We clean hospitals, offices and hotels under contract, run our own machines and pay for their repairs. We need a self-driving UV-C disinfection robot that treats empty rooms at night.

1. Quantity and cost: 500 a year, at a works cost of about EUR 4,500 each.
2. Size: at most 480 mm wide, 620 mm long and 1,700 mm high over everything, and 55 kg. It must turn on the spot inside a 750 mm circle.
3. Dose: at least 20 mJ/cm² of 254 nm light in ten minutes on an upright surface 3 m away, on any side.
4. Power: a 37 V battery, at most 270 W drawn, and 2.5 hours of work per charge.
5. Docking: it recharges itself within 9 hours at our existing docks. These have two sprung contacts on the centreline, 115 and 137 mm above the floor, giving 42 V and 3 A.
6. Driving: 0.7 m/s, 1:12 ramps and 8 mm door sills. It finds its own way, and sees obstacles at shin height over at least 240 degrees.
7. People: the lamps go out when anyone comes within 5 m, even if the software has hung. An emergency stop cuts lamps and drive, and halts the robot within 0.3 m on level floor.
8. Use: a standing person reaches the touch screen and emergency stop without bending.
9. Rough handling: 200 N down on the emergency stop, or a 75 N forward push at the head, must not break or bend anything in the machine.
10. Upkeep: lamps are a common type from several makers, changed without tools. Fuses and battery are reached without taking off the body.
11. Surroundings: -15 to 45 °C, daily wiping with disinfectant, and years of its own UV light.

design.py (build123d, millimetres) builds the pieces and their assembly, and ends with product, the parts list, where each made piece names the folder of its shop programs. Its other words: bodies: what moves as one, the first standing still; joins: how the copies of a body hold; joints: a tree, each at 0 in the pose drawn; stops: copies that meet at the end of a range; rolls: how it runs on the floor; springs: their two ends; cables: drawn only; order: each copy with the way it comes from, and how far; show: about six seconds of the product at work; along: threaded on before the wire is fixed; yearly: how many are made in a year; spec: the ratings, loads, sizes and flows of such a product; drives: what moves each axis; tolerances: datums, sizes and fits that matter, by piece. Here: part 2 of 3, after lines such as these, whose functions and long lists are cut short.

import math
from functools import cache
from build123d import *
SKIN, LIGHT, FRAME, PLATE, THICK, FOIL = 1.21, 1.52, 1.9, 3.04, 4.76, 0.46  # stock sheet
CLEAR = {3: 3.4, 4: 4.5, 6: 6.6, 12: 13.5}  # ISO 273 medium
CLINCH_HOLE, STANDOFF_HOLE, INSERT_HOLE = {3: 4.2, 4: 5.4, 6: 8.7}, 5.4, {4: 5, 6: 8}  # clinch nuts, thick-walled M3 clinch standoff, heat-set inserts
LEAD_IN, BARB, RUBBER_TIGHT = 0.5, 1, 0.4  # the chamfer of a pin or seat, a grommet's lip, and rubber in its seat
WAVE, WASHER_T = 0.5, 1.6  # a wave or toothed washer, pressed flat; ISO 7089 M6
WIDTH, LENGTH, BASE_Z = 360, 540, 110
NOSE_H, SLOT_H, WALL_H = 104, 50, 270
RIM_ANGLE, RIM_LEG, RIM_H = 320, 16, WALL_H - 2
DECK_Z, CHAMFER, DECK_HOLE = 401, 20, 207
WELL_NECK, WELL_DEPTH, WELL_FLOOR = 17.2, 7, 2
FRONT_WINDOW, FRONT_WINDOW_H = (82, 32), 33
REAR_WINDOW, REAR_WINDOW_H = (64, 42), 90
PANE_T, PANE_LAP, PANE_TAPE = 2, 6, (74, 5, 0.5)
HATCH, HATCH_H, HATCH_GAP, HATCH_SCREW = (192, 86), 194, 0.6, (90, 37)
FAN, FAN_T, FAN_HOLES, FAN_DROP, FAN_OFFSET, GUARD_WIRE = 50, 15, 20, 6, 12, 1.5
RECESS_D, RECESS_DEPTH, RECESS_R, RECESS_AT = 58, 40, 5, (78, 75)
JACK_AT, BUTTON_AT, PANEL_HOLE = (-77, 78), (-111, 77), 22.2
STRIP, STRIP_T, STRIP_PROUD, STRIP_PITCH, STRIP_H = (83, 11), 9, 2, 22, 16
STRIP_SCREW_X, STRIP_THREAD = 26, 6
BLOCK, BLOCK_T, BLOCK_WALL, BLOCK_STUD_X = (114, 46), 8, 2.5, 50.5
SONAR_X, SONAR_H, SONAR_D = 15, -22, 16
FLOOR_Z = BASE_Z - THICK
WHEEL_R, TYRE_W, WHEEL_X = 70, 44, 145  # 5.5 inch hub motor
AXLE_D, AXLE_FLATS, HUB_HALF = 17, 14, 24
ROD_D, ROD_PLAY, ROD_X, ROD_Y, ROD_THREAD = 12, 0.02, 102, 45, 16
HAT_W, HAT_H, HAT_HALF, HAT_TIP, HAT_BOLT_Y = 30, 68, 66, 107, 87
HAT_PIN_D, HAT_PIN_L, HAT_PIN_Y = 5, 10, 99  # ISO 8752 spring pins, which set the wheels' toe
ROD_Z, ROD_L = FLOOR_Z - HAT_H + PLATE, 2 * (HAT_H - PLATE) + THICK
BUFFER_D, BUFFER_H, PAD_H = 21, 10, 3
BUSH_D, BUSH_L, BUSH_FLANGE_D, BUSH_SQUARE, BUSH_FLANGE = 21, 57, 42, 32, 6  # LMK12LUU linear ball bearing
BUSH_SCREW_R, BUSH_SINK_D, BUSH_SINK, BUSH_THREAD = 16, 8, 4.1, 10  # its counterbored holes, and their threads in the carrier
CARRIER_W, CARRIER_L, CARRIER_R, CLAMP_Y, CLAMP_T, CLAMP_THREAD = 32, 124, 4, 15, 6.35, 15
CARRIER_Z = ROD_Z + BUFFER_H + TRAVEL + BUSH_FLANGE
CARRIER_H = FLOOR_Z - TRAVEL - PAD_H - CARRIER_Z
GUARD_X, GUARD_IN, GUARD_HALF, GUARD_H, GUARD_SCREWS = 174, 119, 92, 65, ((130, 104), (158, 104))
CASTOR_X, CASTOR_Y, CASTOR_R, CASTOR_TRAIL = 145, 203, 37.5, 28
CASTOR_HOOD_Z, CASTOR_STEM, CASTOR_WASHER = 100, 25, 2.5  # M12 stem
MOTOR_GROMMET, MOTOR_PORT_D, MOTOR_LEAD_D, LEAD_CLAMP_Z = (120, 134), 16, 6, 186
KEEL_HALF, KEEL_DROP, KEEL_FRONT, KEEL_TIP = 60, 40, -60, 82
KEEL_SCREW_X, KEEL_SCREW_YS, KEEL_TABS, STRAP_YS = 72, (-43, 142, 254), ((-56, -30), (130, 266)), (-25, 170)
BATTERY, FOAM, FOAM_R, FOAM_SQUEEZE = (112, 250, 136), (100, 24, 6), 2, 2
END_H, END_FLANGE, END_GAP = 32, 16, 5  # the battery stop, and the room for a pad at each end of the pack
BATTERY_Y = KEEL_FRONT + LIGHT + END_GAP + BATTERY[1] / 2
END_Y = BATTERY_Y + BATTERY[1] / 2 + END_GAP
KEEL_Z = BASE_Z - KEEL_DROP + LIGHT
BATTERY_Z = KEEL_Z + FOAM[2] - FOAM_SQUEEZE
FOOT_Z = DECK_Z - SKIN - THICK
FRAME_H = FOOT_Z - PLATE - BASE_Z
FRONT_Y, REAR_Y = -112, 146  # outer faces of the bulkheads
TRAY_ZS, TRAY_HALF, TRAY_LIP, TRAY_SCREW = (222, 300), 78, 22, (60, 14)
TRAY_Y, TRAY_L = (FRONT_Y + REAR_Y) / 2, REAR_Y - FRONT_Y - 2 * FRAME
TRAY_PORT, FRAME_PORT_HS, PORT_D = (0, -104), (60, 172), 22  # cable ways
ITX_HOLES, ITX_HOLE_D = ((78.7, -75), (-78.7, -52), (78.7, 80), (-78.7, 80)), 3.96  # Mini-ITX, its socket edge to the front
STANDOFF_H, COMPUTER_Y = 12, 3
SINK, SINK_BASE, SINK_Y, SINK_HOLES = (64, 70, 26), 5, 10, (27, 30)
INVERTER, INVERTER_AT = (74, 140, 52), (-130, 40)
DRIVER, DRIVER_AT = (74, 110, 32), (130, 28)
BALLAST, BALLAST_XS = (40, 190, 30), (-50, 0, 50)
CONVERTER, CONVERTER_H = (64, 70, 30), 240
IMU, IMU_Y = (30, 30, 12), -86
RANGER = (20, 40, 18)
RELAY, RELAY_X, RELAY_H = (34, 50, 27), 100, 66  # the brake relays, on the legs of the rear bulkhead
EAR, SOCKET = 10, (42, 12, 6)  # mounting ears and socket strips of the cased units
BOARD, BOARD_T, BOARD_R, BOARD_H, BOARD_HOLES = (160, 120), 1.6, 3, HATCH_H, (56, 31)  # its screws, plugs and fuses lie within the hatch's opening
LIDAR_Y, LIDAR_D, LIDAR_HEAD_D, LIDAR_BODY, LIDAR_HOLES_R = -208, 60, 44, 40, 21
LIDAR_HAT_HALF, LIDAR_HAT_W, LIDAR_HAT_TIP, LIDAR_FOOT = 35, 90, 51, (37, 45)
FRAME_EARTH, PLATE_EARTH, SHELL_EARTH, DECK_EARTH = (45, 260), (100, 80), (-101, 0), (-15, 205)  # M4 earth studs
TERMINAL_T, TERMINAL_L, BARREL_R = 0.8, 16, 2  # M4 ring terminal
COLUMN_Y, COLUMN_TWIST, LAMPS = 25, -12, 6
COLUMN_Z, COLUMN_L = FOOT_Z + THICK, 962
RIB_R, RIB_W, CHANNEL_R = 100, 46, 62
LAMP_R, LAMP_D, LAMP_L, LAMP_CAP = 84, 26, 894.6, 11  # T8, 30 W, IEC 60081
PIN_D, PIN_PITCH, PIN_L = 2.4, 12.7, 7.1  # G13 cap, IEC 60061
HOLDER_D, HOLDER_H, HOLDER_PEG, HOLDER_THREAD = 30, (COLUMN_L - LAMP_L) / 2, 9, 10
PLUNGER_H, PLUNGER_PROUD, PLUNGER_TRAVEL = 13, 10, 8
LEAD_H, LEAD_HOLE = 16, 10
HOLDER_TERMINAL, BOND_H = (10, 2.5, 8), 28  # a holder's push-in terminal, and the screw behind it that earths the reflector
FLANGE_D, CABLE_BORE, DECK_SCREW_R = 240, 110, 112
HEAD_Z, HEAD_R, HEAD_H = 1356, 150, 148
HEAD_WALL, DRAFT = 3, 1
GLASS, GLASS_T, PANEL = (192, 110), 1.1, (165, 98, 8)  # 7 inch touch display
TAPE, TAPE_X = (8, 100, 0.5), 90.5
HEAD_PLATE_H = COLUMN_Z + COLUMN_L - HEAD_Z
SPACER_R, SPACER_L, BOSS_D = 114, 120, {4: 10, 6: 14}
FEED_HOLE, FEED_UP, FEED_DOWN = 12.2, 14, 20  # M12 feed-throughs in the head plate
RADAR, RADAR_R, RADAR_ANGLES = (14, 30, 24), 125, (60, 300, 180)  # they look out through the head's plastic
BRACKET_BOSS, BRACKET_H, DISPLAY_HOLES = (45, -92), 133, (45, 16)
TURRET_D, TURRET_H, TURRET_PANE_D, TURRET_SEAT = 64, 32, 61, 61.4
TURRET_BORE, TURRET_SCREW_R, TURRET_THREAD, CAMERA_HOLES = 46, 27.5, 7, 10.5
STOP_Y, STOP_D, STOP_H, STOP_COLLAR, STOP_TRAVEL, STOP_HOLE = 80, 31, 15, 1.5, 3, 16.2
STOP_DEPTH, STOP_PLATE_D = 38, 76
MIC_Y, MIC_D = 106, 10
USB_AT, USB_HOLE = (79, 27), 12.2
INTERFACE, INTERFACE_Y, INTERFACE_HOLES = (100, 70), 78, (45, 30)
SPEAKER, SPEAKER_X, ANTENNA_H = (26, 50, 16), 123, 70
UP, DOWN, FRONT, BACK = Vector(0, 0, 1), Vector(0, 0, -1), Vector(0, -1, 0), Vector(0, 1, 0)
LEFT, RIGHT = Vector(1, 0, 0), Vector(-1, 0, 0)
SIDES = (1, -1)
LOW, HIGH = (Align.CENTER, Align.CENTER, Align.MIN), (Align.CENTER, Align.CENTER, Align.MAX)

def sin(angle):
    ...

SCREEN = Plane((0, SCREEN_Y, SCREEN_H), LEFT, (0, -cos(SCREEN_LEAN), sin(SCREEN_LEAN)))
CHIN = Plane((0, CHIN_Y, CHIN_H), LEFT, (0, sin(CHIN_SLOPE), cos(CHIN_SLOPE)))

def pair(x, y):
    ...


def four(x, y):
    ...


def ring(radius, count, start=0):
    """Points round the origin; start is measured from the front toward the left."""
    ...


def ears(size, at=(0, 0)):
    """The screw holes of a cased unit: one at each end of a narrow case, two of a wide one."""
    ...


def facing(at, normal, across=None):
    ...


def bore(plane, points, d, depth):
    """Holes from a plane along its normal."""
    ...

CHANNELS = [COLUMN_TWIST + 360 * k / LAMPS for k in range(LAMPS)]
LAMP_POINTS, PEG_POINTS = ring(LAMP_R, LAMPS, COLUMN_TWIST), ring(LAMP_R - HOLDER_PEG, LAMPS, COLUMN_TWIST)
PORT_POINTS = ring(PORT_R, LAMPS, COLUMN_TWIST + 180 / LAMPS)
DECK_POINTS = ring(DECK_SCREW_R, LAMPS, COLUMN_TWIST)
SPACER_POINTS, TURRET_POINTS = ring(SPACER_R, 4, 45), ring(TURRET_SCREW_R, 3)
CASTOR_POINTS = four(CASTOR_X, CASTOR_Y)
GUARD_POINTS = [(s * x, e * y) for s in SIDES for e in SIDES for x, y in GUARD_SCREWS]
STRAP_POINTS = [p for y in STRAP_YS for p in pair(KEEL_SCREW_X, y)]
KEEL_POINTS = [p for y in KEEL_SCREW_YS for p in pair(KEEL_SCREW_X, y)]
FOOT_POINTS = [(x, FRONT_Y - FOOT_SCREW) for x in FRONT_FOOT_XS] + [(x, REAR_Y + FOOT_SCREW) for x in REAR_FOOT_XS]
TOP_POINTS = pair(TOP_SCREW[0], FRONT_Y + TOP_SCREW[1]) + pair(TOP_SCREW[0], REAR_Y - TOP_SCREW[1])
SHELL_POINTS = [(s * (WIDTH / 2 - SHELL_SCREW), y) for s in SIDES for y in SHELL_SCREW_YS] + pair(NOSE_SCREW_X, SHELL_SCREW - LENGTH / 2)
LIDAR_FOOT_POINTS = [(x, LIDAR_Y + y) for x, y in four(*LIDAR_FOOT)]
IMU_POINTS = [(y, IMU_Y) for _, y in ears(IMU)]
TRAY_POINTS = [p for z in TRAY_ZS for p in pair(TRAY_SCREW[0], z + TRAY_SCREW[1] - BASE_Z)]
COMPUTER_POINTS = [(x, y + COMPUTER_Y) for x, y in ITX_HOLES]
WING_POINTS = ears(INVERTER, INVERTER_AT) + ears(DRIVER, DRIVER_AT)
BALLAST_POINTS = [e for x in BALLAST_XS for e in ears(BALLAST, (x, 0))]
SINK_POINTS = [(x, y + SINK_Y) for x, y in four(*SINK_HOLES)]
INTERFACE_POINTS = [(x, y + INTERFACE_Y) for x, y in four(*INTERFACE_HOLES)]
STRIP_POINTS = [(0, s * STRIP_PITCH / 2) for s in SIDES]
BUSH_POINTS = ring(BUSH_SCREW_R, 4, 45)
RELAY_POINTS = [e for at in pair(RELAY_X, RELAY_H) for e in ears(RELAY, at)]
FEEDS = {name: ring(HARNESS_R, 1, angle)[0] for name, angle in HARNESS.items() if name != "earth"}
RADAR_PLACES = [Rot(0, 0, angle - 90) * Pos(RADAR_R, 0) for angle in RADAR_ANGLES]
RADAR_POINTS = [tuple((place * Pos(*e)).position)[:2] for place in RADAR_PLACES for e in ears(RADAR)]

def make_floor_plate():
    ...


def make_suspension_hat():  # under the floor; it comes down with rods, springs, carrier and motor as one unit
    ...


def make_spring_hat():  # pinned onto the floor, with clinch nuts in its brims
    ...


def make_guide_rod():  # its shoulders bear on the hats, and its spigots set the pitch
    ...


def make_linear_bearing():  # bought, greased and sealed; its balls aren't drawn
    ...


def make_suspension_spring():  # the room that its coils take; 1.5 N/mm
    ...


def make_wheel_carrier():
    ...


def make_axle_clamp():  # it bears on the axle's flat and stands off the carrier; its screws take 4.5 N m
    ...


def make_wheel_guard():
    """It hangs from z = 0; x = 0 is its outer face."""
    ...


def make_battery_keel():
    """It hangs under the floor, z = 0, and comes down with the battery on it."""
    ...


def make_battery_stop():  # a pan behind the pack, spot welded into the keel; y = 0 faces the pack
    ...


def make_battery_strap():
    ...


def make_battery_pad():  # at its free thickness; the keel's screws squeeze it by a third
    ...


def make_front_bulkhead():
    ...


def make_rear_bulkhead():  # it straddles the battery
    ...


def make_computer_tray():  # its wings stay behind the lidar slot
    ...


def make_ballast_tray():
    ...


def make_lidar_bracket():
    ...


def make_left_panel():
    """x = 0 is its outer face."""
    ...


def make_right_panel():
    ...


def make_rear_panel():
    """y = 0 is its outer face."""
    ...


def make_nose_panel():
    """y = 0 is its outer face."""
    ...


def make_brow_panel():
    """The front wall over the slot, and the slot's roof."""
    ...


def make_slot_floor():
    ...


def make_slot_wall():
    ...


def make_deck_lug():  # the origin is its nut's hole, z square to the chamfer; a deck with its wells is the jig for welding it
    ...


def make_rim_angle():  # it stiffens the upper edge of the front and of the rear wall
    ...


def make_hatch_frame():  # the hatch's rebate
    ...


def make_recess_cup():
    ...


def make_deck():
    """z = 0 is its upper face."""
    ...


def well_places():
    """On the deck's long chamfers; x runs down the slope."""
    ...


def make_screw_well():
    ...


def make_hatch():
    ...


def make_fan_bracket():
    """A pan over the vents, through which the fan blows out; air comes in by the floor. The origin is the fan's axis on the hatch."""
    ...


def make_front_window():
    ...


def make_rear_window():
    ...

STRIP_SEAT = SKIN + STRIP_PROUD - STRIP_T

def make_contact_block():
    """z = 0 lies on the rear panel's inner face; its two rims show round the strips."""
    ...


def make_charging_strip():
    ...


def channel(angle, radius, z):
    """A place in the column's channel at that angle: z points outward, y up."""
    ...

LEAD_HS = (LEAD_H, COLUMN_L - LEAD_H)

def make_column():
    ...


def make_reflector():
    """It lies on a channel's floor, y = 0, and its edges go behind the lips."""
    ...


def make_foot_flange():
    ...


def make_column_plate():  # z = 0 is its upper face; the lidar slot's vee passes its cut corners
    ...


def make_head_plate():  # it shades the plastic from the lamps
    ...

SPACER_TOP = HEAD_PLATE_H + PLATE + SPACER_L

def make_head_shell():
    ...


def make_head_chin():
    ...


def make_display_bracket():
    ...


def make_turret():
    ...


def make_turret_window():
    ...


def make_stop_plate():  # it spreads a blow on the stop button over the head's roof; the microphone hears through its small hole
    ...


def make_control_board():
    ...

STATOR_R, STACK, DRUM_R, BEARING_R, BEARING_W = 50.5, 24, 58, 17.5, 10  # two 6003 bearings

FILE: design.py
AXLE_SHOULDER, AXLE_END = ROD_X + CARRIER_W / 2 - WHEEL_X, ROD_X - CARRIER_W / 2 - WHEEL_X
BEARING_ZS = (-HUB_HALF + 1, HUB_HALF - 3 - BEARING_W)


def sleeve(outer, inner, z0, z1):
    with BuildPart() as p:
        with Locations((0, 0, z0)):
            Cylinder(outer, z1 - z0, align=LOW)
        Hole(inner)
    return p.part


def make_hub_axle():
    with BuildPart() as p:
        with Locations((0, 0, AXLE_END)):
            Cylinder(AXLE_D / 2, BEARING_ZS[1] + BEARING_W - 1 - AXLE_END, align=LOW)
            chamfer(p.edges().group_by(Axis.Z)[0], 0.8)
        with Locations((0, 0, BEARING_ZS[0] + BEARING_W)):
            Cylinder(11, BEARING_ZS[1] - BEARING_ZS[0] - BEARING_W, align=LOW)
        with Locations(*[(0, s * (AXLE_FLATS + 4) / 2, AXLE_SHOULDER) for s in SIDES]):
            Box(AXLE_D, 4, CARRIER_W, align=HIGH, mode=Mode.SUBTRACT)
        bore(Plane.XY.offset(AXLE_END), [(0, 0)], 8, 50)
    return p.part


def make_hub_stator():
    with BuildPart() as p:
        with BuildSketch():
            Circle(33)
            with PolarLocations(0, 27):
                Rectangle(STATOR_R - 1, 4.5, align=(Align.MIN, Align.CENTER))
                with Locations((STATOR_R - 1.2, 0)):
                    Rectangle(2, 9)
            Circle(28, mode=Mode.SUBTRACT)
        extrude(amount=STACK / 2, both=True)
        Cylinder(29, 6)
        Hole(11)
    return p.part


def make_hub_winding():
    return sleeve(47, 33, STACK / 2, STACK / 2 + 5)


def make_hub_encoder():
    return sleeve(26, 11, -10, -8.4)


def make_hub_bearing_inner():
    return sleeve(11.4, AXLE_D / 2, 0, BEARING_W)


def make_hub_bearing_outer():
    return sleeve(BEARING_R, 11.5, 0, BEARING_W)


def make_hub_magnets():
    return sleeve(DRUM_R - 4, STATOR_R + 0.6, -STACK / 2, STACK / 2)


def make_hub_drum():
    seat = BEARING_ZS[1]
    with BuildPart() as p:
        with BuildSketch(Plane.XZ):
            Polygon((DRUM_R, 4 - HUB_HALF), (DRUM_R, TYRE_W / 2), (DRUM_R - 6, TYRE_W / 2), (DRUM_R - 8, HUB_HALF), (0, HUB_HALF), (0, seat + BEARING_W + 0.5), (14, seat + BEARING_W + 0.5), (14, seat + BEARING_W),
                    (BEARING_R, seat + BEARING_W), (BEARING_R, seat), (BEARING_R + 4, seat), (BEARING_R + 4, HUB_HALF - 5), (DRUM_R - 4, HUB_HALF - 5), (DRUM_R - 4, 4 - HUB_HALF), align=None)
        revolve()
    return p.part


def make_hub_cover():
    seat = BEARING_ZS[0]
    with BuildPart() as p:
        with BuildSketch(Plane.XZ):
            Polygon((14, -HUB_HALF), (DRUM_R, -HUB_HALF), (DRUM_R, 4 - HUB_HALF), (BEARING_R + 4, 4 - HUB_HALF), (BEARING_R + 4, seat + BEARING_W), (BEARING_R, seat + BEARING_W), (BEARING_R, seat), (14, seat), align=None)
        revolve()
    return p.part


def make_tyre():
    with BuildPart() as p:
        Cylinder(WHEEL_R, TYRE_W)
        fillet(p.edges().filter_by(GeomType.CIRCLE), 9)
        Hole(DRUM_R)
    return p.part


# ======== Bought: castor, with its origin on the floor under the swivel and its wheel trailing toward +y

def make_castor_stem():
    return stepped((16, CASTOR_HOOD_Z - 10, CASTOR_HOOD_Z), (56, CASTOR_HOOD_Z, FLOOR_Z), (12, FLOOR_Z, FLOOR_Z + CASTOR_STEM))


def make_castor_fork():
    tail, top = CASTOR_TRAIL + 13, CASTOR_HOOD_Z
    axle = Plane.YZ.shift_origin((0, CASTOR_TRAIL, CASTOR_R))
    with BuildPart() as p:
        with BuildSketch() as plan:
            Circle(32)
            Rectangle(42, tail, align=(Align.CENTER, Align.MIN))
            fillet(plan.vertices().group_by(Axis.Y)[-1], 4)
        extrude(amount=top)
        fillet(p.edges().group_by(Axis.Z)[-1], 2)
        with BuildSketch(Plane.YZ) as side:
            Polygon((-34, top), (-34, top - 22), (CASTOR_TRAIL - 8, CASTOR_R - 12), (tail + 1, CASTOR_R - 12), (tail + 1, top), align=None)
            fillet(side.vertices().group_by(Axis.Y)[0], 11)
        extrude(amount=40, both=True, mode=Mode.INTERSECT)
        with BuildSketch():
            Circle(27)
            Rectangle(32, tail + 1, align=(Align.CENTER, Align.MIN))
        extrude(amount=top - 14, mode=Mode.SUBTRACT)
        bore(Plane.XY.offset(top - 10), [(0, 0)], 16.1, 10)
        with Locations(axle):
            Cylinder(4, 46)
        for s in SIDES:
            with BuildSketch(axle.offset(s * 21)):
                RegularPolygon(6.5, 6)
            extrude(amount=s * 4)
    return p.part


def make_castor_wheel():
    with BuildPart() as p:
        with Locations(Plane.YZ.shift_origin((0, CASTOR_TRAIL, CASTOR_R))):
            Cylinder(CASTOR_R, 30)
            fillet(p.edges().filter_by(GeomType.CIRCLE), 11)
            Hole(4.05)
    return p.part


# ======== Bought: electrics

def socket(size, way):
    """The place of a case's socket strip, on the side that faces that way."""
    return facing((way.X * size[0] / 2, way.Y * size[1] / 2, size[2] - 12), way, UP.cross(way))


def cased(size, screw, fins=0, sockets=()):
    """A unit in a case on z = 0, with a mounting ear at each end."""
    with BuildPart() as p:
        Box(*size, align=LOW)
        fillet(p.edges().filter_by(Axis.Y).group_by(Axis.Z)[-1], 2)
        Box(size[0], size[1] + 2 * EAR, 2, align=LOW)
        if fins:
            with Locations((0, 0, size[2])), GridLocations((size[0] - 8) / fins, 0, fins, 1):
                Box(3, size[1], 5, align=HIGH, mode=Mode.SUBTRACT)
        for place in sockets:
            with Locations(place):
                Box(min(size[0] - 4, SOCKET[0]), *SOCKET[1:], align=LOW)
        bore(Plane.XY, ears(size), CLEAR[screw], 2)
    return p.part


INVERTER_IN, INVERTER_OUT = socket(INVERTER, BACK), socket(INVERTER, FRONT)
DRIVER_SOCKET, CONVERTER_SOCKET = socket(DRIVER, BACK), socket(CONVERTER, RIGHT)
BALLAST_IN, BALLAST_OUT = (Pos(0, s * (BALLAST[1] / 2 - 10), BALLAST[2]) for s in (-1, 1))
RELAY_COIL, RELAY_CONTACTS = (Pos(0, s * (RELAY[1] / 2 - 10), RELAY[2]) for s in (-1, 1))


def make_battery():
    with BuildPart() as p:
        Box(*BATTERY, align=LOW)
        fillet(p.edges(), 5)
    return p.part


def circuit_card(size, holes, parts, hole_d=CLEAR[3]):
    """A bought board with its larger parts, each (x, y, width, length, height)."""
    with BuildPart() as p:
        with BuildSketch():
            RectangleRounded(*size, 3)
        extrude(amount=BOARD_T)
        for x, y, *box in parts:
            with Locations((x, y, BOARD_T)):
                Box(*box, align=LOW)
        bore(Plane.XY, holes, hole_d, BOARD_T)
    return p.part


COMPUTER_PARTS = {
    **{name: (20 * k - 50, -74, 16, 22, 15) for k, name in enumerate(("head", "ranger", "lidar", "IMU", "camera", "power"))},
    "memory": (-52, 10, 28, 70, 6), "wireless": (56, 5, 30, 50, 5), "serial": (40, 76, 30, 10, 9), "fan": (44, -36, 10, 6, 8),
}
INTERFACE_PARTS = {"processor": (0, 5, 20, 20, 6), "network": (-20, -26, 16, 18, 13), "power": (5, -30, 14, 10, 7), "USB": (26, -30, 14, 10, 7), "header": (44, 0, 8, 24, 6)}


def make_computer():
    return circuit_card((170, 170), [*ITX_HOLES, *SINK_POINTS], COMPUTER_PARTS.values(), ITX_HOLE_D)


def make_computer_sink():
    with BuildPart() as p:
        Box(*SINK, align=LOW)
        with Locations((0, 0, SINK_BASE)), GridLocations(6, 0, 10, 1):
            Box(4, *SINK[1:], align=LOW, mode=Mode.SUBTRACT)
        bore(Plane.XY, four(*SINK_HOLES), 3, SINK_BASE)
    return p.part


def make_interface_board():
    return circuit_card(INTERFACE, four(*INTERFACE_HOLES), INTERFACE_PARTS.values())


def make_lidar():
    with BuildPart() as p:
        Cylinder(LIDAR_D / 2, LIDAR_BODY + 2, align=LOW)
        with Locations((0, 0, LIDAR_BODY + 2)):
            Cone(LIDAR_HEAD_D / 2 + 1, LIDAR_HEAD_D / 2 - 1, 40, align=LOW)
        fillet(p.edges().group_by(Axis.Z)[-1], 3)
        bore(Plane.XY, ring(LIDAR_HOLES_R, 3), 3, 8)
    return p.part


def make_dock_receiver():
    with BuildPart() as p:
        Box(50, 26, 12, align=LOW)
        fillet(p.edges().filter_by(Axis.Z), 3)
    return p.part


def make_fan():
    with BuildPart() as p:
        with BuildSketch():
            RectangleRounded(FAN, FAN, 4)
            Circle(FAN / 2 - 2, mode=Mode.SUBTRACT)
            Circle(11)
            with PolarLocations(0, 7):
                Rectangle(FAN / 2 - 1, 2.5, align=(Align.MIN, Align.CENTER))
        extrude(amount=FAN_T)
        bore(Plane.XY, four(FAN_HOLES, FAN_HOLES), CLEAR[3], FAN_T)
    return p.part


def make_fan_guard():
    with BuildPart() as p:
        with BuildSketch():
            for r in (22, 15, 8):
                Circle(r + 0.75)
                Circle(r - 0.75, mode=Mode.SUBTRACT)
            with PolarLocations(0, 2, 45, 180):
                Rectangle(2 * FAN_HOLES / sin(45), GUARD_WIRE)
            with Locations(*four(FAN_HOLES, FAN_HOLES)):
                Circle(3.3)
                Circle(CLEAR[3] / 2, mode=Mode.SUBTRACT)
        extrude(amount=-GUARD_WIRE)
    return p.part


def stepped(*steps):
    """A round fitting from its (diameter, z0, z1); z = 0 is the panel's outer face."""
    with BuildPart() as p:
        for d, z0, z1 in steps:
            with Locations((0, 0, z0)):
                Cylinder(d / 2, z1 - z0, align=LOW)
    return p.part


def hollowed(part, d, z0, z1):
    with BuildPart() as p:
        add(part)
        bore(Plane.XY.offset(z0), [(0, 0)], d, z1 - z0)
    return p.part


def make_grommet(hole, grip):
    return hollowed(stepped((hole + 3, 0, 1.5), (hole, -grip, 0), (hole + BARB, -grip - 3, -grip)), hole - 5, -grip - 3, 2)


def make_terminal():
    with BuildPart() as p:
        with BuildSketch():
            Circle(4)
            Rectangle(TERMINAL_L / 2, BARREL_R, align=(Align.MIN, Align.CENTER))
            Circle(2.15, mode=Mode.SUBTRACT)
        extrude(amount=TERMINAL_T)
        with Locations(BARREL):
            Cylinder(BARREL_R, TERMINAL_L - 7, align=HIGH)
    return p.part


BARREL = facing((TERMINAL_L, 0, BARREL_R + 0.1), LEFT, BACK)


def make_cable_clamp():  # the origin is the lead's axis
    reach = REAR_Y - FRAME - MOTOR_GROMMET[1]
    with BuildPart() as p:
        with BuildSketch():
            Circle(MOTOR_LEAD_D / 2 + 2)
            Rectangle(4, reach, align=(Align.CENTER, Align.MIN))
            with Locations((0, reach)):
                Rectangle(18, 2, align=(Align.CENTER, Align.MAX))
            Circle(MOTOR_LEAD_D / 2, mode=Mode.SUBTRACT)
        extrude(amount=9, both=True)
    return p.part


def make_stop_cap():
    with BuildPart() as p:
        with Locations((0, 0, STOP_H)):
            Cylinder(STOP_D / 2, STOP_H - STOP_COLLAR - STOP_TRAVEL, align=HIGH)
        fillet(p.edges().filter_by(GeomType.CIRCLE), 3)
        with PolarLocations(STOP_D / 2 + 1.2, 12):  # flutes for the twist that releases it
            Cylinder(2.2, STOP_H, align=LOW, mode=Mode.SUBTRACT)
        Cylinder(6, STOP_H - 4, align=LOW)
    return p.part


def make_usb_socket():
    with BuildPart() as p:
        add(stepped((15, 0, 1), (12, -12, 0), (10, -20, -12)))
        with Locations((0, 0, 1)):
            Box(7.6, 2.6, 5, align=HIGH, mode=Mode.SUBTRACT)  # micro USB B
    return p.part


def make_display_glass():
    with BuildPart() as p:
        with BuildSketch():
            RectangleRounded(*GLASS, 5)
        extrude(amount=GLASS_T)
    return p.part


def make_display_panel():
    with BuildPart() as p:
        Box(*PANEL, align=HIGH)
        bore(Plane.XY.offset(-PANEL[2]), pair(*DISPLAY_HOLES), 3, 6)
    return p.part


def make_camera():
    with BuildPart() as p:
        Box(28, 28, 12, align=LOW)
        Cylinder(7, TURRET_H - PANE_T - 2, align=LOW)
        bore(Plane.XY, pair(CAMERA_HOLES, 0), 3, 7)
    return p.part


def make_foil(size):
    with BuildPart() as p:
        Box(*size, align=HIGH)
    return p.part


def make_lamp_tube():
    return stepped((LAMP_D - 0.6, LAMP_CAP, LAMP_L - LAMP_CAP))


def make_lamp_cap():
    with BuildPart() as p:
        Cylinder(LAMP_D / 2, LAMP_CAP, align=LOW)
        with Locations(*pair(PIN_PITCH / 2, 0)):
            Cylinder(PIN_D / 2, PIN_L, align=HIGH)
    return p.part


def make_lamp_holder():
    with BuildPart() as p:
        Cylinder(HOLDER_D / 2, HOLDER_H - PLUNGER_PROUD, align=LOW)
        with Locations((0, HOLDER_PEG)):
            Cylinder(2, 2.5, align=HIGH)
        with Locations((0, HOLDER_D / 2, LEAD_H)):
            Box(HOLDER_TERMINAL[0], 2 * HOLDER_TERMINAL[1], HOLDER_TERMINAL[2])
        bore(Plane.XZ.offset(HOLDER_D / 2 - 2), [(0, 7)], 3, 2)  # the small hole in its outer side
        bore(Plane.XY.offset(HOLDER_H - PLUNGER_H - PLUNGER_TRAVEL), [(0, 0)], HOLDER_D - 3, HOLDER_H)
        bore(Plane.XY, [(0, 0)], 4, HOLDER_THREAD)
    return p.part


def make_holder_plunger():
    """The holder's sprung G13 face, which is pushed back to let the pins in."""
    with BuildPart() as p:
        Cylinder(HOLDER_D / 2 - 1.5, PLUNGER_H, align=HIGH)
        bore(Plane.XY.offset(-PIN_L - 1), pair(PIN_PITCH / 2, 0), PIN_D + 0.1, PIN_L + 1)
    return p.part


# ======== Bought: fasteners

def make_screw(d, length):
    """ISO 7380 button head."""
    across, high, key = {3: (5.7, 1.65, 2), 4: (7.6, 2.2, 2.5), 6: (10.5, 3.3, 4)}[d]
    with BuildPart() as p:
        with BuildSketch(Plane.XZ):
            with BuildLine():
                Polyline((0.65 * key, high), (0, high), (0, -length), (0.4 * d, -length), (d / 2, 0.1 * d - length), (d / 2, 0), (across / 2, 0), (across / 2, 0.15 * high))
                RadiusArc((across / 2, 0.15 * high), (0.65 * key, high), -0.6 * across)
            make_face()
        revolve()
        with BuildSketch(Plane.XY.offset(high)):
            RegularPolygon(key / 2, 6, major_radius=False)
        extrude(amount=-0.6 * high, mode=Mode.SUBTRACT)
    return p.part


def make_nut(d, flats, high, collar=0):
    with BuildPart() as p:
        with BuildSketch():
            RegularPolygon(flats / 2, 6, major_radius=False)
        extrude(amount=high)
        if collar:
            Cylinder(flats / 2 - 0.3, high + collar, align=LOW)
        Hole(d / 2)
    return p.part


def make_clinch_nut(d):
    across, high = {3: (6.3, 1.5), 4: (7.9, 2), 6: (11, 4)}[d]
    return hollowed(stepped((across, 0, high), (CLINCH_HOLE[d], -0.9, 0)), d, -1, high)


def make_head_spacer():
    with BuildPart() as p:
        with BuildSketch():
            RegularPolygon(5, 6, major_radius=False)
        extrude(amount=SPACER_L)
        Cylinder(3, SPACER_L + 8, align=LOW)
        bore(Plane.XY, [(0, 0)], 6, 12)
    return p.part


# ======== Places

def flat(points, z, normal=UP, frame=Location()):
    """Fasteners at points of a level of a frame, their heads toward normal."""
    return [frame * facing((x, y, z), normal, LEFT) for x, y in points]


def rear(x, h, inset=0):
    """On the rear panel, as seen from behind."""
    return facing((x, LENGTH / 2 - inset, BASE_Z + h), BACK, RIGHT)


TURN = {1: Location(), -1: Rot(0, 0, 180)}
HUBS = [TURN[s] * facing((WHEEL_X, 0, WHEEL_R), LEFT, BACK) for s in SIDES]
CASTORS = [Pos(x, y) * TURN[1 if y < 0 else -1] for x, y in CASTOR_POINTS]
ROD_POINTS, BOLT_POINTS, CLAMP_POINTS = four(ROD_X, ROD_Y), four(ROD_X, HAT_BOLT_Y), four(ROD_X, CLAMP_Y)
CLAMP_Z = WHEEL_R - AXLE_FLATS / 2 - CLAMP_T
COMPUTER_TRAY, BALLAST_TRAY = (Pos(0, TRAY_Y, z) for z in TRAY_ZS)
ON_INVERTER, ON_DRIVER = (COMPUTER_TRAY * Pos(*at, FRAME) for at in (INVERTER_AT, DRIVER_AT))
ON_COMPUTER = COMPUTER_TRAY * Pos(0, COMPUTER_Y, STANDOFF_H)
ON_BALLASTS = [BALLAST_TRAY * Pos(x, 0, FRAME) for x in BALLAST_XS]
FRONT_WEB = facing((0, FRONT_Y, BASE_Z), FRONT, LEFT)
REAR_WEB = facing((0, REAR_Y, BASE_Z), BACK, RIGHT)
ON_STANDOFFS = STANDOFF_H - FRAME
CONTROL_BOARD = REAR_WEB * Pos(0, BOARD_H, ON_STANDOFFS)
CONVERTER_AT = FRONT_WEB * Pos(0, CONVERTER_H) * Rot(0, 0, 90)
ON_RELAYS = [REAR_WEB * Pos(-s * RELAY_X, RELAY_H) for s in SIDES]
ON_SINK = ON_COMPUTER * Pos(0, SINK_Y, BOARD_T + SINK[2])
RANGER_AT = facing((0, LIDAR_Y - LIDAR_HAT_HALF, BASE_Z + FRONT_WINDOW_H), FRONT, UP)
BLOCK_AT, HATCH_AT = rear(0, STRIP_H, SKIN), rear(0, HATCH_H, SKIN)
FAN_AT = HATCH_AT * Pos(0, -FAN_DROP)
FOOT, HEAD = Pos(0, COLUMN_Y, COLUMN_Z), Pos(0, COLUMN_Y, HEAD_Z)
HEAD_PLATE = HEAD * Pos(0, 0, HEAD_PLATE_H)
ON_FEEDS = {name: HEAD_PLATE * Pos(*at, PLATE) for name, at in FEEDS.items()}
ON_INTERFACE = HEAD_PLATE * Pos(0, INTERFACE_Y, STANDOFF_H)
CROWN, DISPLAY = HEAD * Pos(0, 0, HEAD_H), HEAD * SCREEN.offset(TAPE[2]).location
ON_STOP_PLATE = CROWN * Pos(0, STOP_Y, FRAME)
USB = HEAD * CHIN.location * facing(USB_AT, DOWN, LEFT)
LAMP_PLACES = [FOOT * Rot(0, 0, angle) * Pos(0, -LAMP_R) for angle in CHANNELS]
FLIP = Rot(0, 180, 0)
PANE_INSET = SKIN + PANE_TAPE[2] + PANE_T
FRONT_PANE, REAR_PANE = facing((0, PANE_INSET - LENGTH / 2, BASE_Z + FRONT_WINDOW_H), FRONT, LEFT), rear(0, REAR_WINDOW_H, PANE_INSET)
EARTHS = (  # the bare face round each earth stud, its sheet's gauge, and the angles of its terminals
    *((REAR_WEB * Pos(*at), FRAME, (0, 180)) for at in pair(*FRAME_EARTH)),
    (FOOT * facing((*PLATE_EARTH, -THICK - PLATE), DOWN, BACK), PLATE, (0, 180)),
    (HATCH_AT * facing((*SHELL_EARTH, -FRAME), DOWN, BACK), FRAME, (0,)),
    (HEAD_PLATE * facing((0, 0, 0), DOWN, BACK), PLATE, (0,)),
    (facing((*DECK_EARTH, DECK_Z - SKIN), DOWN, FRONT), SKIN, (0,)),
)
EARTH_STUDS = [face * Pos(0, 0, -t) for face, t, _ in EARTHS]

AT = {
    "Castor washer": flat(CASTOR_POINTS, BASE_Z),
    "Castor nut": flat(CASTOR_POINTS, BASE_Z + CASTOR_WASHER),
    "Suspension hat": flat(pair(ROD_X, 0), FLOOR_Z, DOWN),
    "Spring hat": flat(pair(ROD_X, 0), BASE_Z),
    "Clamp screw": flat(CLAMP_POINTS, CLAMP_Z, DOWN),
    "Bearing screw": flat([(x + u, y + v) for x, y in ROD_POINTS for u, v in BUSH_POINTS], CARRIER_Z - BUSH_FLANGE + BUSH_SINK, DOWN),
    "Rod washer": flat(ROD_POINTS, ROD_Z - PLATE, DOWN) + flat(ROD_POINTS, BASE_Z + HAT_H),
    "Hat pin": flat(four(ROD_X, HAT_PIN_Y), FLOOR_Z),
    "Hat screw": flat(BOLT_POINTS, FLOOR_Z - PLATE, DOWN),
    "Hat nut": flat(BOLT_POINTS, BASE_Z + PLATE),
    "Guard screw": flat(GUARD_POINTS, FLOOR_Z - FRAME, DOWN),
    "Strap screw": flat(STRAP_POINTS, BASE_Z + LIGHT),
    "Keel screw": flat(KEEL_POINTS, FLOOR_Z - LIGHT, DOWN),
    "Battery pad": [Pos(0, y, z) for z in (KEEL_Z, BATTERY_Z + BATTERY[2] - FOAM_SQUEEZE) for y in STRAP_YS] + [facing((0, y, KEEL_Z + END_H / 2), way, LEFT) for y, way in ((KEEL_FRONT + LIGHT, BACK), (END_Y, FRONT))],
    "Frame nut": flat(FOOT_POINTS, BASE_Z + FRAME) + flat(TOP_POINTS, BASE_Z + FRAME_H - FRAME, DOWN),
    "Frame screw": flat(FOOT_POINTS, FLOOR_Z, DOWN) + flat(TOP_POINTS, FOOT_Z),
    "Tray screw": flat(TRAY_POINTS, 0, frame=FRONT_WEB) + flat(TRAY_POINTS, 0, frame=REAR_WEB),
    "Tray nut": flat(TRAY_POINTS, -2 * FRAME, DOWN, FRONT_WEB) + flat(TRAY_POINTS, -2 * FRAME, DOWN, REAR_WEB),
    "Standoff": flat(COMPUTER_POINTS, 0, frame=COMPUTER_TRAY) + flat(four(*BOARD_HOLES), -STANDOFF_H, frame=CONTROL_BOARD) + flat(INTERFACE_POINTS, 0, frame=HEAD_PLATE),
    "Board screw": flat(COMPUTER_POINTS, STANDOFF_H + BOARD_T, frame=COMPUTER_TRAY) + flat(four(*BOARD_HOLES), BOARD_T, frame=CONTROL_BOARD) + flat(INTERFACE_POINTS, STANDOFF_H + BOARD_T, frame=HEAD_PLATE),
    "Sink screw": flat(SINK_POINTS, 0, DOWN, ON_COMPUTER),
    "Unit screw": flat(WING_POINTS, FRAME + 2, frame=COMPUTER_TRAY) + flat(BALLAST_POINTS, FRAME + 2, frame=BALLAST_TRAY) + flat(ears(CONVERTER), 2, frame=CONVERTER_AT) + flat(RELAY_POINTS, 2, frame=REAR_WEB),
    "Unit nut": flat(WING_POINTS, 0, DOWN, COMPUTER_TRAY) + flat(BALLAST_POINTS, 0, DOWN, BALLAST_TRAY) + flat(ears(CONVERTER), -FRAME, DOWN, CONVERTER_AT) + flat(RELAY_POINTS, -FRAME, DOWN, REAR_WEB),
    "Sensor nut": flat(ears(RANGER), -FRAME, DOWN, RANGER_AT),
    "Earth stud": EARTH_STUDS[:-1],
    "Deck stud": EARTH_STUDS[-1:],
    "Earth terminal": [face * Pos(0, 0, k * TERMINAL_T) * Rot(0, 0, angle) for face, _, angles in EARTHS for k, angle in enumerate(angles)],
    "Earth nut": [face * Pos(0, 0, len(angles) * TERMINAL_T) for face, _, angles in EARTHS],
    "Sensor screw": flat(IMU_POINTS, BASE_Z + 2) + flat(ears(RANGER), 2, frame=RANGER_AT) + flat([(x, y + LIDAR_Y) for x, y in ring(LIDAR_HOLES_R, 3)], BASE_Z + NOSE_H - LIDAR_BODY - FRAME, DOWN),
    "Lidar bracket screw": flat(LIDAR_FOOT_POINTS, BASE_Z + FRAME),
    "Floor grommet": flat(pair(*MOTOR_GROMMET), BASE_Z),
    "Frame grommet": flat([TRAY_PORT], FRAME, frame=COMPUTER_TRAY) + flat([(0, h) for h in FRAME_PORT_HS], 0, frame=FRONT_WEB),
    "Shell nut": flat(SHELL_POINTS, BASE_Z + SKIN),
    "Shell screw": flat(SHELL_POINTS, FLOOR_Z, DOWN),

    "Deck lug": [place * Pos(0, 0, -WELL_DEPTH) for place in well_places()],
    "Screw well": well_places(),
    "Well screw": [place * Pos(0, 0, WELL_FLOOR - WELL_DEPTH) for place in well_places()],
    "Well nut": [place * Pos(0, 0, -WELL_DEPTH - FRAME) * FLIP for place in well_places()],
    "Deck screw": flat(DECK_POINTS, SKIN, frame=FOOT),
    "Hatch screw": flat(four(*HATCH_SCREW), SKIN, frame=HATCH_AT),
    "Hatch nut": flat(four(*HATCH_SCREW), -FRAME, DOWN, HATCH_AT),
    "Window tape": [place * Pos(0, s * (opening[1] + PANE_LAP) / 2, PANE_T + PANE_TAPE[2]) for place, opening in ((FRONT_PANE, FRONT_WINDOW), (REAR_PANE, REAR_WINDOW)) for s in SIDES],
    "Fan nut": flat(four(FAN_HOLES, FAN_HOLES), SKIN - FAN_OFFSET, UP, FAN_AT),
    "Fan screw": flat(four(FAN_HOLES, FAN_HOLES), -FAN_OFFSET - FAN_T - GUARD_WIRE, DOWN, FAN_AT),
    "Block stud": flat(pair(BLOCK_STUD_X, 0), SKIN, DOWN, BLOCK_AT),
    "Block nut": flat(pair(BLOCK_STUD_X, 0), -BLOCK_WALL, DOWN, BLOCK_AT),
    "Charging strip": flat(STRIP_POINTS, STRIP_SEAT, frame=BLOCK_AT),
    "Strip washer": flat(four(STRIP_SCREW_X, STRIP_PITCH / 2), -BLOCK_T, DOWN, BLOCK_AT),
    "Ultrasonic transducer": [rear(s * SONAR_X, SONAR_H) for s in SIDES],
    "Reflector": [FOOT * Rot(0, 0, angle) * Pos(0, -CHANNEL_R) for angle in CHANNELS],
    "Lead grommet": [FOOT * channel(angle, CHANNEL_R + FOIL, z) for z in LEAD_HS for angle in CHANNELS],
    "Reflector washer": [FOOT * channel(angle, CHANNEL_R + FOIL, BOND_H) for angle in CHANNELS],
    "Column screw": flat(PORT_POINTS, -THICK - PLATE, DOWN, FOOT) + flat(PORT_POINTS, PLATE, frame=HEAD_PLATE),
    "Lamp holder": LAMP_PLACES + [place * Pos(0, 0, COLUMN_L) * FLIP for place in LAMP_PLACES],
    "Foot screw": flat(LAMP_POINTS, -THICK - PLATE, DOWN, FOOT),
    "Holder screw": flat(LAMP_POINTS, PLATE, frame=HEAD_PLATE),
    "Lamp tube": [place * Pos(0, 0, HOLDER_H) for place in LAMP_PLACES],
    "Lamp cap": [place * end for place in LAMP_PLACES for end in (Pos(0, 0, HOLDER_H), Pos(0, 0, HOLDER_H + LAMP_L) * FLIP)],
    "Head insert": flat(pair(*BRACKET_BOSS), BRACKET_H, DOWN, HEAD),
    "Spacer insert": flat(SPACER_POINTS, SPACER_TOP, DOWN, HEAD),
    "Head spacer": flat(SPACER_POINTS, PLATE, frame=HEAD_PLATE),
    "Spacer screw": flat(SPACER_POINTS, 0, DOWN, HEAD_PLATE),
    "Head washer": flat(pair(*BRACKET_BOSS), BRACKET_H - LIGHT, DOWN, HEAD),
    "Display screw": flat(pair(*DISPLAY_HOLES), -PANEL[2] - LIGHT, DOWN, DISPLAY),
    "Turret washer": flat(TURRET_POINTS + pair(CAMERA_HOLES, 0), -HEAD_WALL, DOWN, CROWN),
    "Speaker screw": flat(ears(SPEAKER, (SPEAKER_X, 0)), PLATE + 2, frame=HEAD_PLATE),
    "Presence radar": [HEAD_PLATE * Pos(0, 0, PLATE) * place for place in RADAR_PLACES],
    "Radar screw": flat(RADAR_POINTS, PLATE + 2, frame=HEAD_PLATE),
    "Feed-through": [place for name, place in ON_FEEDS.items() if name != "antenna"],
    "Feed-through nut": flat(FEEDS.values(), 0, DOWN, HEAD_PLATE),
}
AT["Rod screw"] = [place * Pos(0, 0, WASHER_T) for place in AT["Rod washer"]]
ON_WASHERS = ("Strip", "Head", "Turret", "Reflector")
AT.update({f"{name} screw": [place * Pos(0, 0, WAVE) for place in AT[f"{name} washer"]] for name in ON_WASHERS})


def placed(name, piece):
    return [place * piece for place in AT[name]]


def at_each(places, piece):
    return [place * piece for place in places]


if __name__ == "__main__":
    m3x5, m3x6, m3x8, m3x20 = (make_screw(3, length) for length in (5, 6, 8, 20))
    m4x6, m4x8, m4x12, m4x16 = (make_screw(4, length) for length in (6, 8, 12, 16))
    m6x12, m6x16, m6x20 = (make_screw(6, length) for length in (12, 16, 20))
    clinch_m3, clinch_m4, clinch_m6 = (make_clinch_nut(d) for d in (3, 4, 6))
    wave_m3, wave_m4, stud_m4 = sleeve(3.5, 1.6, 0, WAVE), sleeve(4.5, 2.15, 0, WAVE), stepped((4, 0, 10))
    rubber_ring = sleeve(BUFFER_D / 2, (ROD_D - ROD_PLAY - RUBBER_TIGHT) / 2, 0, BUFFER_H)
    bearings = [hub * Pos(0, 0, z) for hub in HUBS for z in BEARING_ZS]
    assembly = Compound(children=[
        Pos(0, 0, FLOOR_Z) * make_floor_plate(),  # Floor plate-1
        *at_each(CASTORS, make_castor_stem()),  # Castor stem
        *at_each(CASTORS, make_castor_fork()),  # Castor fork
        *at_each(CASTORS, make_castor_wheel()),  # Castor wheel
        *placed("Castor washer", sleeve(12, 6.5, 0, CASTOR_WASHER)),  # Castor washer
        *placed("Castor nut", make_nut(12, 18, 10.8, 3.6)),  # Castor nut
        *at_each(HUBS, make_hub_axle()),  # Hub axle
        *at_each(HUBS, make_hub_stator()),  # Hub stator
        *at_each([hub * end for hub in HUBS for end in (Location(), FLIP)], make_hub_winding()),  # Hub winding
        *at_each(HUBS, make_hub_encoder()),  # Hub encoder
        *at_each(bearings, make_hub_bearing_inner()),  # Hub bearing inner ring
        *at_each(bearings, make_hub_bearing_outer()),  # Hub bearing outer ring
        *at_each(HUBS, make_hub_magnets()),  # Hub rotor
        *at_each(HUBS, make_hub_drum()),  # Hub drum
        *at_each(HUBS, make_hub_cover()),  # Hub cover
        *at_each(HUBS, make_tyre()),  # Tyre
        *at_each(flat(pair(ROD_X, 0), CARRIER_Z), make_wheel_carrier()),  # Wheel carrier
        *at_each(flat(pair(ROD_X, 0), CLAMP_Z), make_axle_clamp()),  # Axle clamp
        *placed("Clamp screw", m6x20),  # Clamp screw, thread lock
        *at_each(flat(ROD_POINTS, CARRIER_Z), make_linear_bearing()),  # Linear bearing
        *placed("Bearing screw", m4x8),  # Bearing screw, thread lock
        *at_each(flat(pair(ROD_X, 0), CARRIER_Z + CARRIER_H, DOWN), stepped((10, -PAD_H, 0))),  # Bump pad
        *at_each(flat(ROD_POINTS, ROD_Z), make_guide_rod()),  # Guide rod
        *at_each(flat(ROD_POINTS, ROD_Z), rubber_ring),  # Rebound buffer
        *at_each(flat(ROD_POINTS, ROD_Z + ROD_L, DOWN), rubber_ring),  # Spring pilot
        *at_each(flat(ROD_POINTS, CARRIER_Z + CARRIER_H), make_suspension_spring()),  # Suspension spring
        *placed("Suspension hat", make_suspension_hat()),  # Suspension hat
        *placed("Rod washer", sleeve(6, 3.2, 0, WASHER_T)),  # Rod washer
        *placed("Rod screw", m6x16),  # Rod screw, thread lock
        *placed("Spring hat", make_spring_hat()),  # Spring hat
        *placed("Hat pin", sleeve(HAT_PIN_D / 2, HAT_PIN_D / 2 - 1, 0, HAT_PIN_L)),  # Hat pin
        *placed("Hat screw", m6x16),  # Hat screw, thread lock
        *placed("Hat nut", clinch_m6),  # Hat nut
        *at_each([TURN[s] * Pos(GUARD_X, 0, FLOOR_Z) for s in SIDES], make_wheel_guard()),  # Wheel guard
        *placed("Guard screw", m4x6),  # Guard screw, thread lock
        *placed("Floor grommet", make_grommet(MOTOR_PORT_D, THICK)),  # Floor grommet
        Pos(0, 0, FLOOR_Z) * make_battery_keel(),  # Battery keel-1
        Pos(0, END_Y, KEEL_Z) * make_battery_stop(),  # Battery stop-1
        Pos(0, BATTERY_Y, BATTERY_Z) * make_battery(),  # Battery-1
        *placed("Battery pad", make_battery_pad()),  # Battery pad
        *at_each([Pos(0, y, BASE_Z) for y in STRAP_YS], make_battery_strap()),  # Battery strap
        *placed("Strap screw", m4x6),  # Strap screw, thread lock
        *placed("Keel screw", m4x6),  # Keel screw, thread lock
        Pos(0, IMU_Y, BASE_Z) * Rot(0, 0, 90) * cased(IMU, 3),  # Attitude sensor-1
        Pos(0, LIDAR_Y, BASE_Z) * make_lidar_bracket(),  # Lidar bracket-1
        Pos(0, LIDAR_Y, BASE_Z + NOSE_H - LIDAR_BODY) * make_lidar(),  # Lidar-1
        RANGER_AT * cased(RANGER, 3),  # Ranging sensor-1
        *placed("Sensor screw", m3x6),  # Sensor screw, thread lock
        *placed("Sensor nut", clinch_m3),  # Sensor nut
        *placed("Lidar bracket screw", m4x6),  # Lidar bracket screw, thread lock
        Pos(0, FRONT_Y, BASE_Z) * make_front_bulkhead(),  # Front bulkhead-1
        Pos(0, REAR_Y, BASE_Z) * TURN[-1] * make_rear_bulkhead(),  # Rear bulkhead-1
        *placed("Frame nut", clinch_m6),  # Frame nut
        *placed("Frame screw", m6x12),  # Frame screw, thread lock
        COMPUTER_TRAY * make_computer_tray(),  # Computer tray-1
        BALLAST_TRAY * make_ballast_tray(),  # Ballast tray-1
        *placed("Tray screw", m4x6),  # Tray screw, thread lock
        *placed("Tray nut", clinch_m4),  # Tray nut
        *placed("Frame grommet", make_grommet(PORT_D, FRAME)),  # Frame grommet
        ON_COMPUTER * make_computer(),  # Navigation computer-1
        ON_COMPUTER * Pos(0, SINK_Y, BOARD_T) * make_computer_sink(),  # Computer heat sink-1
        ON_SINK * make_fan(),  # Computer fan-1
        *placed("Sink screw", m3x6),  # Sink screw, thread lock
        ON_INVERTER * cased(INVERTER, 4, 9, (INVERTER_IN, INVERTER_OUT)),  # Inverter-1
        ON_DRIVER * cased(DRIVER, 4, 9, (DRIVER_SOCKET,)),  # Motor driver-1
        *at_each(ON_BALLASTS, cased(BALLAST, 4, 0, (BALLAST_IN, BALLAST_OUT))),  # Ballast
        CONVERTER_AT * cased(CONVERTER, 4, 8, (CONVERTER_SOCKET,)),  # Converter-1
        *at_each(ON_RELAYS, cased(RELAY, 4, 0, (RELAY_COIL, RELAY_CONTACTS))),  # Brake relay
        *placed("Unit screw", m4x6),  # Unit screw, thread lock
        *placed("Unit nut", clinch_m4),  # Unit nut
        *placed("Earth stud", stud_m4),  # Earth stud
        *placed("Deck stud", stud_m4),  # Deck stud
        *placed("Earth terminal", make_terminal()),  # Earth terminal
        *placed("Earth nut", make_nut(4, 7, 3.2, 1.8)),  # Earth nut
        *at_each(flat(pair(*MOTOR_GROMMET), LEAD_CLAMP_Z), make_cable_clamp()),  # Cable clamp
        CONTROL_BOARD * make_control_board(),  # Control board-1
        *placed("Standoff", sleeve(STANDOFF_HOLE / 2, 1.5, 0, STANDOFF_H)),  # Standoff
        *placed("Board screw", m3x6),  # Board screw, thread lock
        Pos(WIDTH / 2, 0, BASE_Z) * make_left_panel(),  # Left panel-1
        Pos(-WIDTH / 2, 0, BASE_Z) * make_right_panel(),  # Right panel-1
        Pos(0, LENGTH / 2, BASE_Z) * make_rear_panel(),  # Rear panel-1
        Pos(0, -LENGTH / 2, BASE_Z) * make_nose_panel(),  # Nose panel-1
        Pos(0, 0, BASE_Z + NOSE_H - SKIN) * make_slot_floor(),  # Slot floor-1
        Pos(0, 0, BASE_Z + NOSE_H) * make_slot_wall(),  # Slot wall-1
        Pos(0, 0, BASE_Z + NOSE_H + SLOT_H) * make_brow_panel(),  # Brow panel-1
        *placed("Deck lug", make_deck_lug()),  # Deck lug
        *at_each([TURN[s] * Pos(0, SKIN - LENGTH / 2, BASE_Z + RIM_H) for s in SIDES], make_rim_angle()),  # Rim angle
        rear(0, HATCH_H, SKIN + FRAME) * make_hatch_frame(),  # Hatch frame-1
        rear(*RECESS_AT, SKIN + RECESS_DEPTH) * make_recess_cup(),  # Recess cup-1
        rear(*RECESS_AT, RECESS_DEPTH) * stepped((27, 0, 2), (PANEL_HOLE, -SKIN, 0), (PANEL_HOLE + BARB, -SKIN - 3, -SKIN)),  # Blanking grommet-1
        *placed("Shell nut", clinch_m6),  # Shell nut
        *placed("Shell screw", m6x12),  # Shell screw, thread lock
        *placed("Window tape", make_foil(PANE_TAPE)),  # Window tape
        FRONT_PANE * make_front_window(),  # Front window-1
        REAR_PANE * make_rear_window(),  # Rear window-1
        REAR_PANE * Pos(0, 0, -12) * make_dock_receiver(),  # Dock receiver-1
        BLOCK_AT * make_contact_block(),  # Contact block-1
        *placed("Charging strip", make_charging_strip()),  # Charging strip
        *placed("Strip washer", wave_m3),  # Strip washer
        *placed("Strip screw", m3x8),  # Strip screw
        *placed("Block stud", stepped((3, 0, 10))),  # Block stud
        *placed("Block nut", make_nut(3, 5.5, 2.4, 1.6)),  # Block nut
        *placed("Ultrasonic transducer", hollowed(stepped((21, 0, 2), (SONAR_D, -18, 0)), 14, 1, 2)),  # Ultrasonic transducer
        *placed("Ultrasonic transducer", Pos(0, 0, -SKIN) * FLIP * make_nut(SONAR_D, 24, 8)),  # Sonar nut
        rear(*JACK_AT) * hollowed(stepped((10, 0, 2), (8, -8, 0), (6.5, -13, -8)), 5.6, -7, 2),  # Charging jack-1
        rear(*JACK_AT, SKIN) * FLIP * make_nut(8, 13, 4),  # Jack nut-1
        rear(*BUTTON_AT) * stepped((19, 2, 3), (25, 0, 2), (22, -12, 0), (19, -32, -12)),  # Power button-1
        rear(*BUTTON_AT, SKIN) * FLIP * make_nut(22, 26, 3),  # Button nut-1
        HATCH_AT * make_hatch(),  # Hatch-1
        *placed("Hatch screw", m3x6),  # Hatch screw, thread lock
        *placed("Hatch nut", clinch_m3),  # Hatch nut
        *placed("Fan nut", clinch_m3),  # Fan nut
        FAN_AT * make_fan_bracket(),  # Fan bracket-1
        FAN_AT * Pos(0, 0, -FAN_OFFSET - FAN_T) * make_fan(),  # Fan-1
        FAN_AT * Pos(0, 0, -FAN_OFFSET - FAN_T) * make_fan_guard(),  # Fan guard-1
        *placed("Fan screw", m3x20),  # Fan screw, thread lock
        Pos(0, 0, DECK_Z) * make_deck(),  # Deck-1
        *placed("Screw well", make_screw_well()),  # Screw well
        *placed("Well screw", m4x6),  # Well screw, thread lock
        *placed("Well nut", clinch_m4),  # Well nut
        *placed("Deck screw", m4x6),  # Deck screw, thread lock
        Pos(0, COLUMN_Y, FOOT_Z) * make_column_plate(),  # Column plate-1
        Pos(0, COLUMN_Y, FOOT_Z) * make_foot_flange(),  # Foot flange-1
        FOOT * Pos(0, 0, -THICK - PLATE) * FLIP * make_grommet(CABLE_BORE, THICK + PLATE),  # Foot grommet-1
        FOOT * make_column(),  # Column-1
        *placed("Reflector", make_reflector()),  # Reflector
        *placed("Reflector washer", sleeve(3, 1.6, 0, WAVE)),  # Reflector washer
        *placed("Reflector screw", m3x5),  # Reflector screw
        *placed("Lead grommet", hollowed(stepped((LEAD_HOLE + 3, 0, 1.5), (LEAD_HOLE + RUBBER_TIGHT, -6, 0)), LEAD_HOLE - 5, -6, 2)),  # Lead grommet
        *placed("Column screw", m6x20),  # Column screw, thread lock
        *placed("Lamp holder", make_lamp_holder()),  # Lamp holder
        *placed("Lamp holder", Pos(0, 0, HOLDER_H) * make_holder_plunger()),  # Holder plunger
        *placed("Foot screw", m4x16),  # Foot screw, thread lock
        *placed("Holder screw", m4x12),  # Holder screw, thread lock
        *placed("Lamp tube", make_lamp_tube()),  # Lamp tube
        *placed("Lamp cap", make_lamp_cap()),  # Lamp cap
        HEAD_PLATE * make_head_plate(),  # Head plate-1
        *placed("Feed-through", stepped((12, 3, FEED_UP), (17, 0, 3), (12, -FEED_DOWN, 0))),  # Feed-through
        ON_FEEDS["antenna"] * stepped((10, 8, ANTENNA_H), (17, 0, 8), (12, -FEED_DOWN, 0)),  # Antenna-1
        *placed("Feed-through nut", make_nut(12, 18, 6)),  # Feed-through nut
        *placed("Presence radar", cased(RADAR, 3)),  # Presence radar
        *placed("Radar screw", m3x5),  # Radar screw, thread lock
        ON_INTERFACE * make_interface_board(),  # Interface board-1
        HEAD_PLATE * Pos(SPEAKER_X, 0, PLATE) * cased(SPEAKER, 3),  # Speaker-1
        *placed("Speaker screw", m3x5),  # Speaker screw, thread lock
        HEAD * make_head_shell(),  # Head shell-1
        HEAD * make_head_chin(),  # Head chin-1
        *placed("Head insert", sleeve(INSERT_HOLE[4] / 2, 2, -8, 0)),  # Head insert
        *placed("Spacer insert", sleeve(INSERT_HOLE[6] / 2, 3, -12, 0)),  # Spacer insert
        *placed("Head spacer", make_head_spacer()),  # Head spacer
        *placed("Spacer screw", m6x12),  # Spacer screw, thread lock
        *placed("Head washer", wave_m4),  # Head washer
        *placed("Head screw", m4x8),  # Head screw
        HEAD * make_display_bracket(),  # Display bracket-1
        *at_each(flat(pair(TAPE_X, 0), 0, frame=DISPLAY), make_foil(TAPE)),  # Display tape
        DISPLAY * make_display_glass(),  # Display glass-1
        DISPLAY * make_display_panel(),  # Display panel-1
        *placed("Display screw", m3x6),  # Display screw, thread lock
        USB * make_usb_socket(),  # USB socket-1
        USB * Pos(0, 0, -HEAD_WALL) * FLIP * make_nut(12, 18, 6),  # USB nut-1
        CROWN * make_turret(),  # Turret-1
        CROWN * Pos(0, 0, TURRET_H - PANE_T) * make_turret_window(),  # Turret window-1
        CROWN * make_camera(),  # Camera-1
        *placed("Turret washer", wave_m3),  # Turret washer
        *placed("Turret screw", m3x8),  # Turret screw
        CROWN * Pos(0, STOP_Y) * make_stop_plate(),  # Stop plate-1
        ON_STOP_PLATE * hollowed(stepped((22, 0, STOP_COLLAR), (16, -14, 0), (15, -STOP_DEPTH, -14)), 12.1, -STOP_TRAVEL - 1, 4),  # Stop button body-1
        ON_STOP_PLATE * make_stop_cap(),  # Stop button cap-1
        CROWN * Pos(0, STOP_Y, -HEAD_WALL) * FLIP * make_nut(16, 24, 8),  # Stop button nut-1
        CROWN * Pos(0, MIC_Y) * stepped((MIC_D + RUBBER_TIGHT, -6, 0)),  # Microphone-1
    ])


# ======== The product

def full(name):
    """Screws come with a dry locking patch, but for those in the ABS mouldings, which have wave washers, and those that earth the reflectors, which have toothed ones."""
    return f"{name}, thread lock" if name.endswith("screw") and name.split()[0] not in ON_WASHERS else name


def copies(name, *numbers):
    """The copies of a piece with those numbers; without numbers, all that AT places."""
    return [f"{full(name)}-{k}" for k in numbers or range(1, len(AT[name]) + 1)]


def span(name, first, last):
    return copies(name, *range(first, last + 1))


def made(name, material, finish, **more):
    return {name: {"folder": name.lower().replace(" ", "_"), "material": material, "finish": finish, **more}}


def bought(name, what, finish=None, grams=None, **more):
    return {name: {"bought": what, **({"finish": finish} if finish else {}), **({"grams": grams} if grams else {}), **more}}


def thread(d, pitch, z0, z1, at=(0, 0), male=False):
    return {"male": male, "d": d, "pitch": pitch, "from": [*at, z0], "to": [*at, z1]}


WHITE, BLACK, ZINC, TINT = "white paint", "black paint", "zinc steel", "#15161a plastic"
MILD, STRONG, DRAWN, GALVANISED = "mild steel S235", "structural steel S355", "steel DC01", "galvanised steel DX51D"
HUB_MOTOR = "5.5 inch brushless hub motor 36 V 150 W 4 N m with Hall sensors and 1024-line encoder"
CASTOR = "swivel castor 75 mm with M12 stem, ball race, polyurethane tread, 60 kg"
LAMP = "T8 G13 UV-C lamp 254 nm 30 W"
HOLDER = "spring-loaded G13 lamp holder 250 V 2 A, UV-stable"
STOP = "emergency stop button 16 mm, latching, 2 NC contacts"
COMPUTER = "Mini-ITX navigation computer 12 V 25 W with 32 GB drive and wireless card"
COOLER = "CPU cooler 64 x 70 x 41: finned heat sink with thermal pad, and fan 50 x 15, 12 V 1.5 W"
RUBBER_RING = "rubber buffer ring 21 x 12 x 10"
FEED_THREAD = [thread(12, 1, 0, -FEED_DOWN, male=True)]
TOUCH_DISPLAY = "7 inch IPS touch display 1024 x 600, 5 V 2 W"
SCREWS = {
    "M3x5": ("Speaker screw", "Radar screw", "Reflector screw"),
    "M3x6": ("Sensor screw", "Board screw", "Sink screw", "Hatch screw", "Display screw"),
    "M3x8": ("Turret screw", "Strip screw"),
    "M3x20": ("Fan screw",),
    "M4x6": ("Guard screw", "Strap screw", "Keel screw", "Lidar bracket screw", "Tray screw", "Unit screw", "Deck screw", "Well screw"),
    "M4x8": ("Head screw", "Bearing screw"),
    "M4x12": ("Holder screw",),
    "M4x16": ("Foot screw",),
    "M6x12": ("Frame screw", "Shell screw", "Spacer screw"),
    "M6x16": ("Rod screw", "Hat screw"),
    "M6x20": ("Clamp screw", "Column screw"),
}
CLINCH_NUTS = {"M3": ("Sensor nut", "Hatch nut", "Fan nut"), "M4": ("Tray nut", "Unit nut", "Well nut"), "M6": ("Hat nut", "Frame nut", "Shell nut")}

PIECES = {
    **made("Floor plate", MILD, BLACK),
    **made("Suspension hat", MILD, BLACK),
    **made("Spring hat", MILD, BLACK),
    **made("Guide rod", "steel C45", "steel"),
    **made("Suspension spring", "spring steel", "steel"),
    **made("Wheel carrier", "aluminium 6061-T6", "black anodised aluminium"),
    **made("Axle clamp", STRONG, ZINC),
    **made("Wheel guard", DRAWN, BLACK),
    **made("Battery keel", DRAWN, BLACK),
    **made("Battery stop", DRAWN, BLACK),
    **made("Battery strap", GALVANISED, ZINC),
    **made("Battery pad", "foam", "black foam"),
    **made("Front bulkhead", GALVANISED, ZINC),
    **made("Rear bulkhead", GALVANISED, ZINC),
    **made("Computer tray", GALVANISED, ZINC),
    **made("Ballast tray", GALVANISED, ZINC),
    **made("Lidar bracket", GALVANISED, ZINC),
    **made("Left panel", DRAWN, WHITE),
    **made("Right panel", DRAWN, WHITE),
    **made("Rear panel", DRAWN, WHITE),
    **made("Nose panel", DRAWN, WHITE),
    **made("Brow panel", DRAWN, WHITE),
    **made("Slot floor", DRAWN, WHITE),
    **made("Slot wall", DRAWN, WHITE),
    **made("Deck lug", DRAWN, WHITE),
    **made("Rim angle", DRAWN, WHITE),
    **made("Hatch frame", DRAWN, WHITE),
    **made("Recess cup", DRAWN, WHITE),
    **made("Deck", DRAWN, WHITE),
    **made("Screw well", "acetal (POM)", "black plastic"),
    **made("Hatch", DRAWN, WHITE),
    **made("Fan bracket", DRAWN, WHITE),
    **made("Front window", "acrylic", TINT),
    **made("Rear window", "acrylic", TINT),
    **made("Contact block", "ABS V0", "black plastic"),
    **made("Charging strip", "brass C360", "brass"),
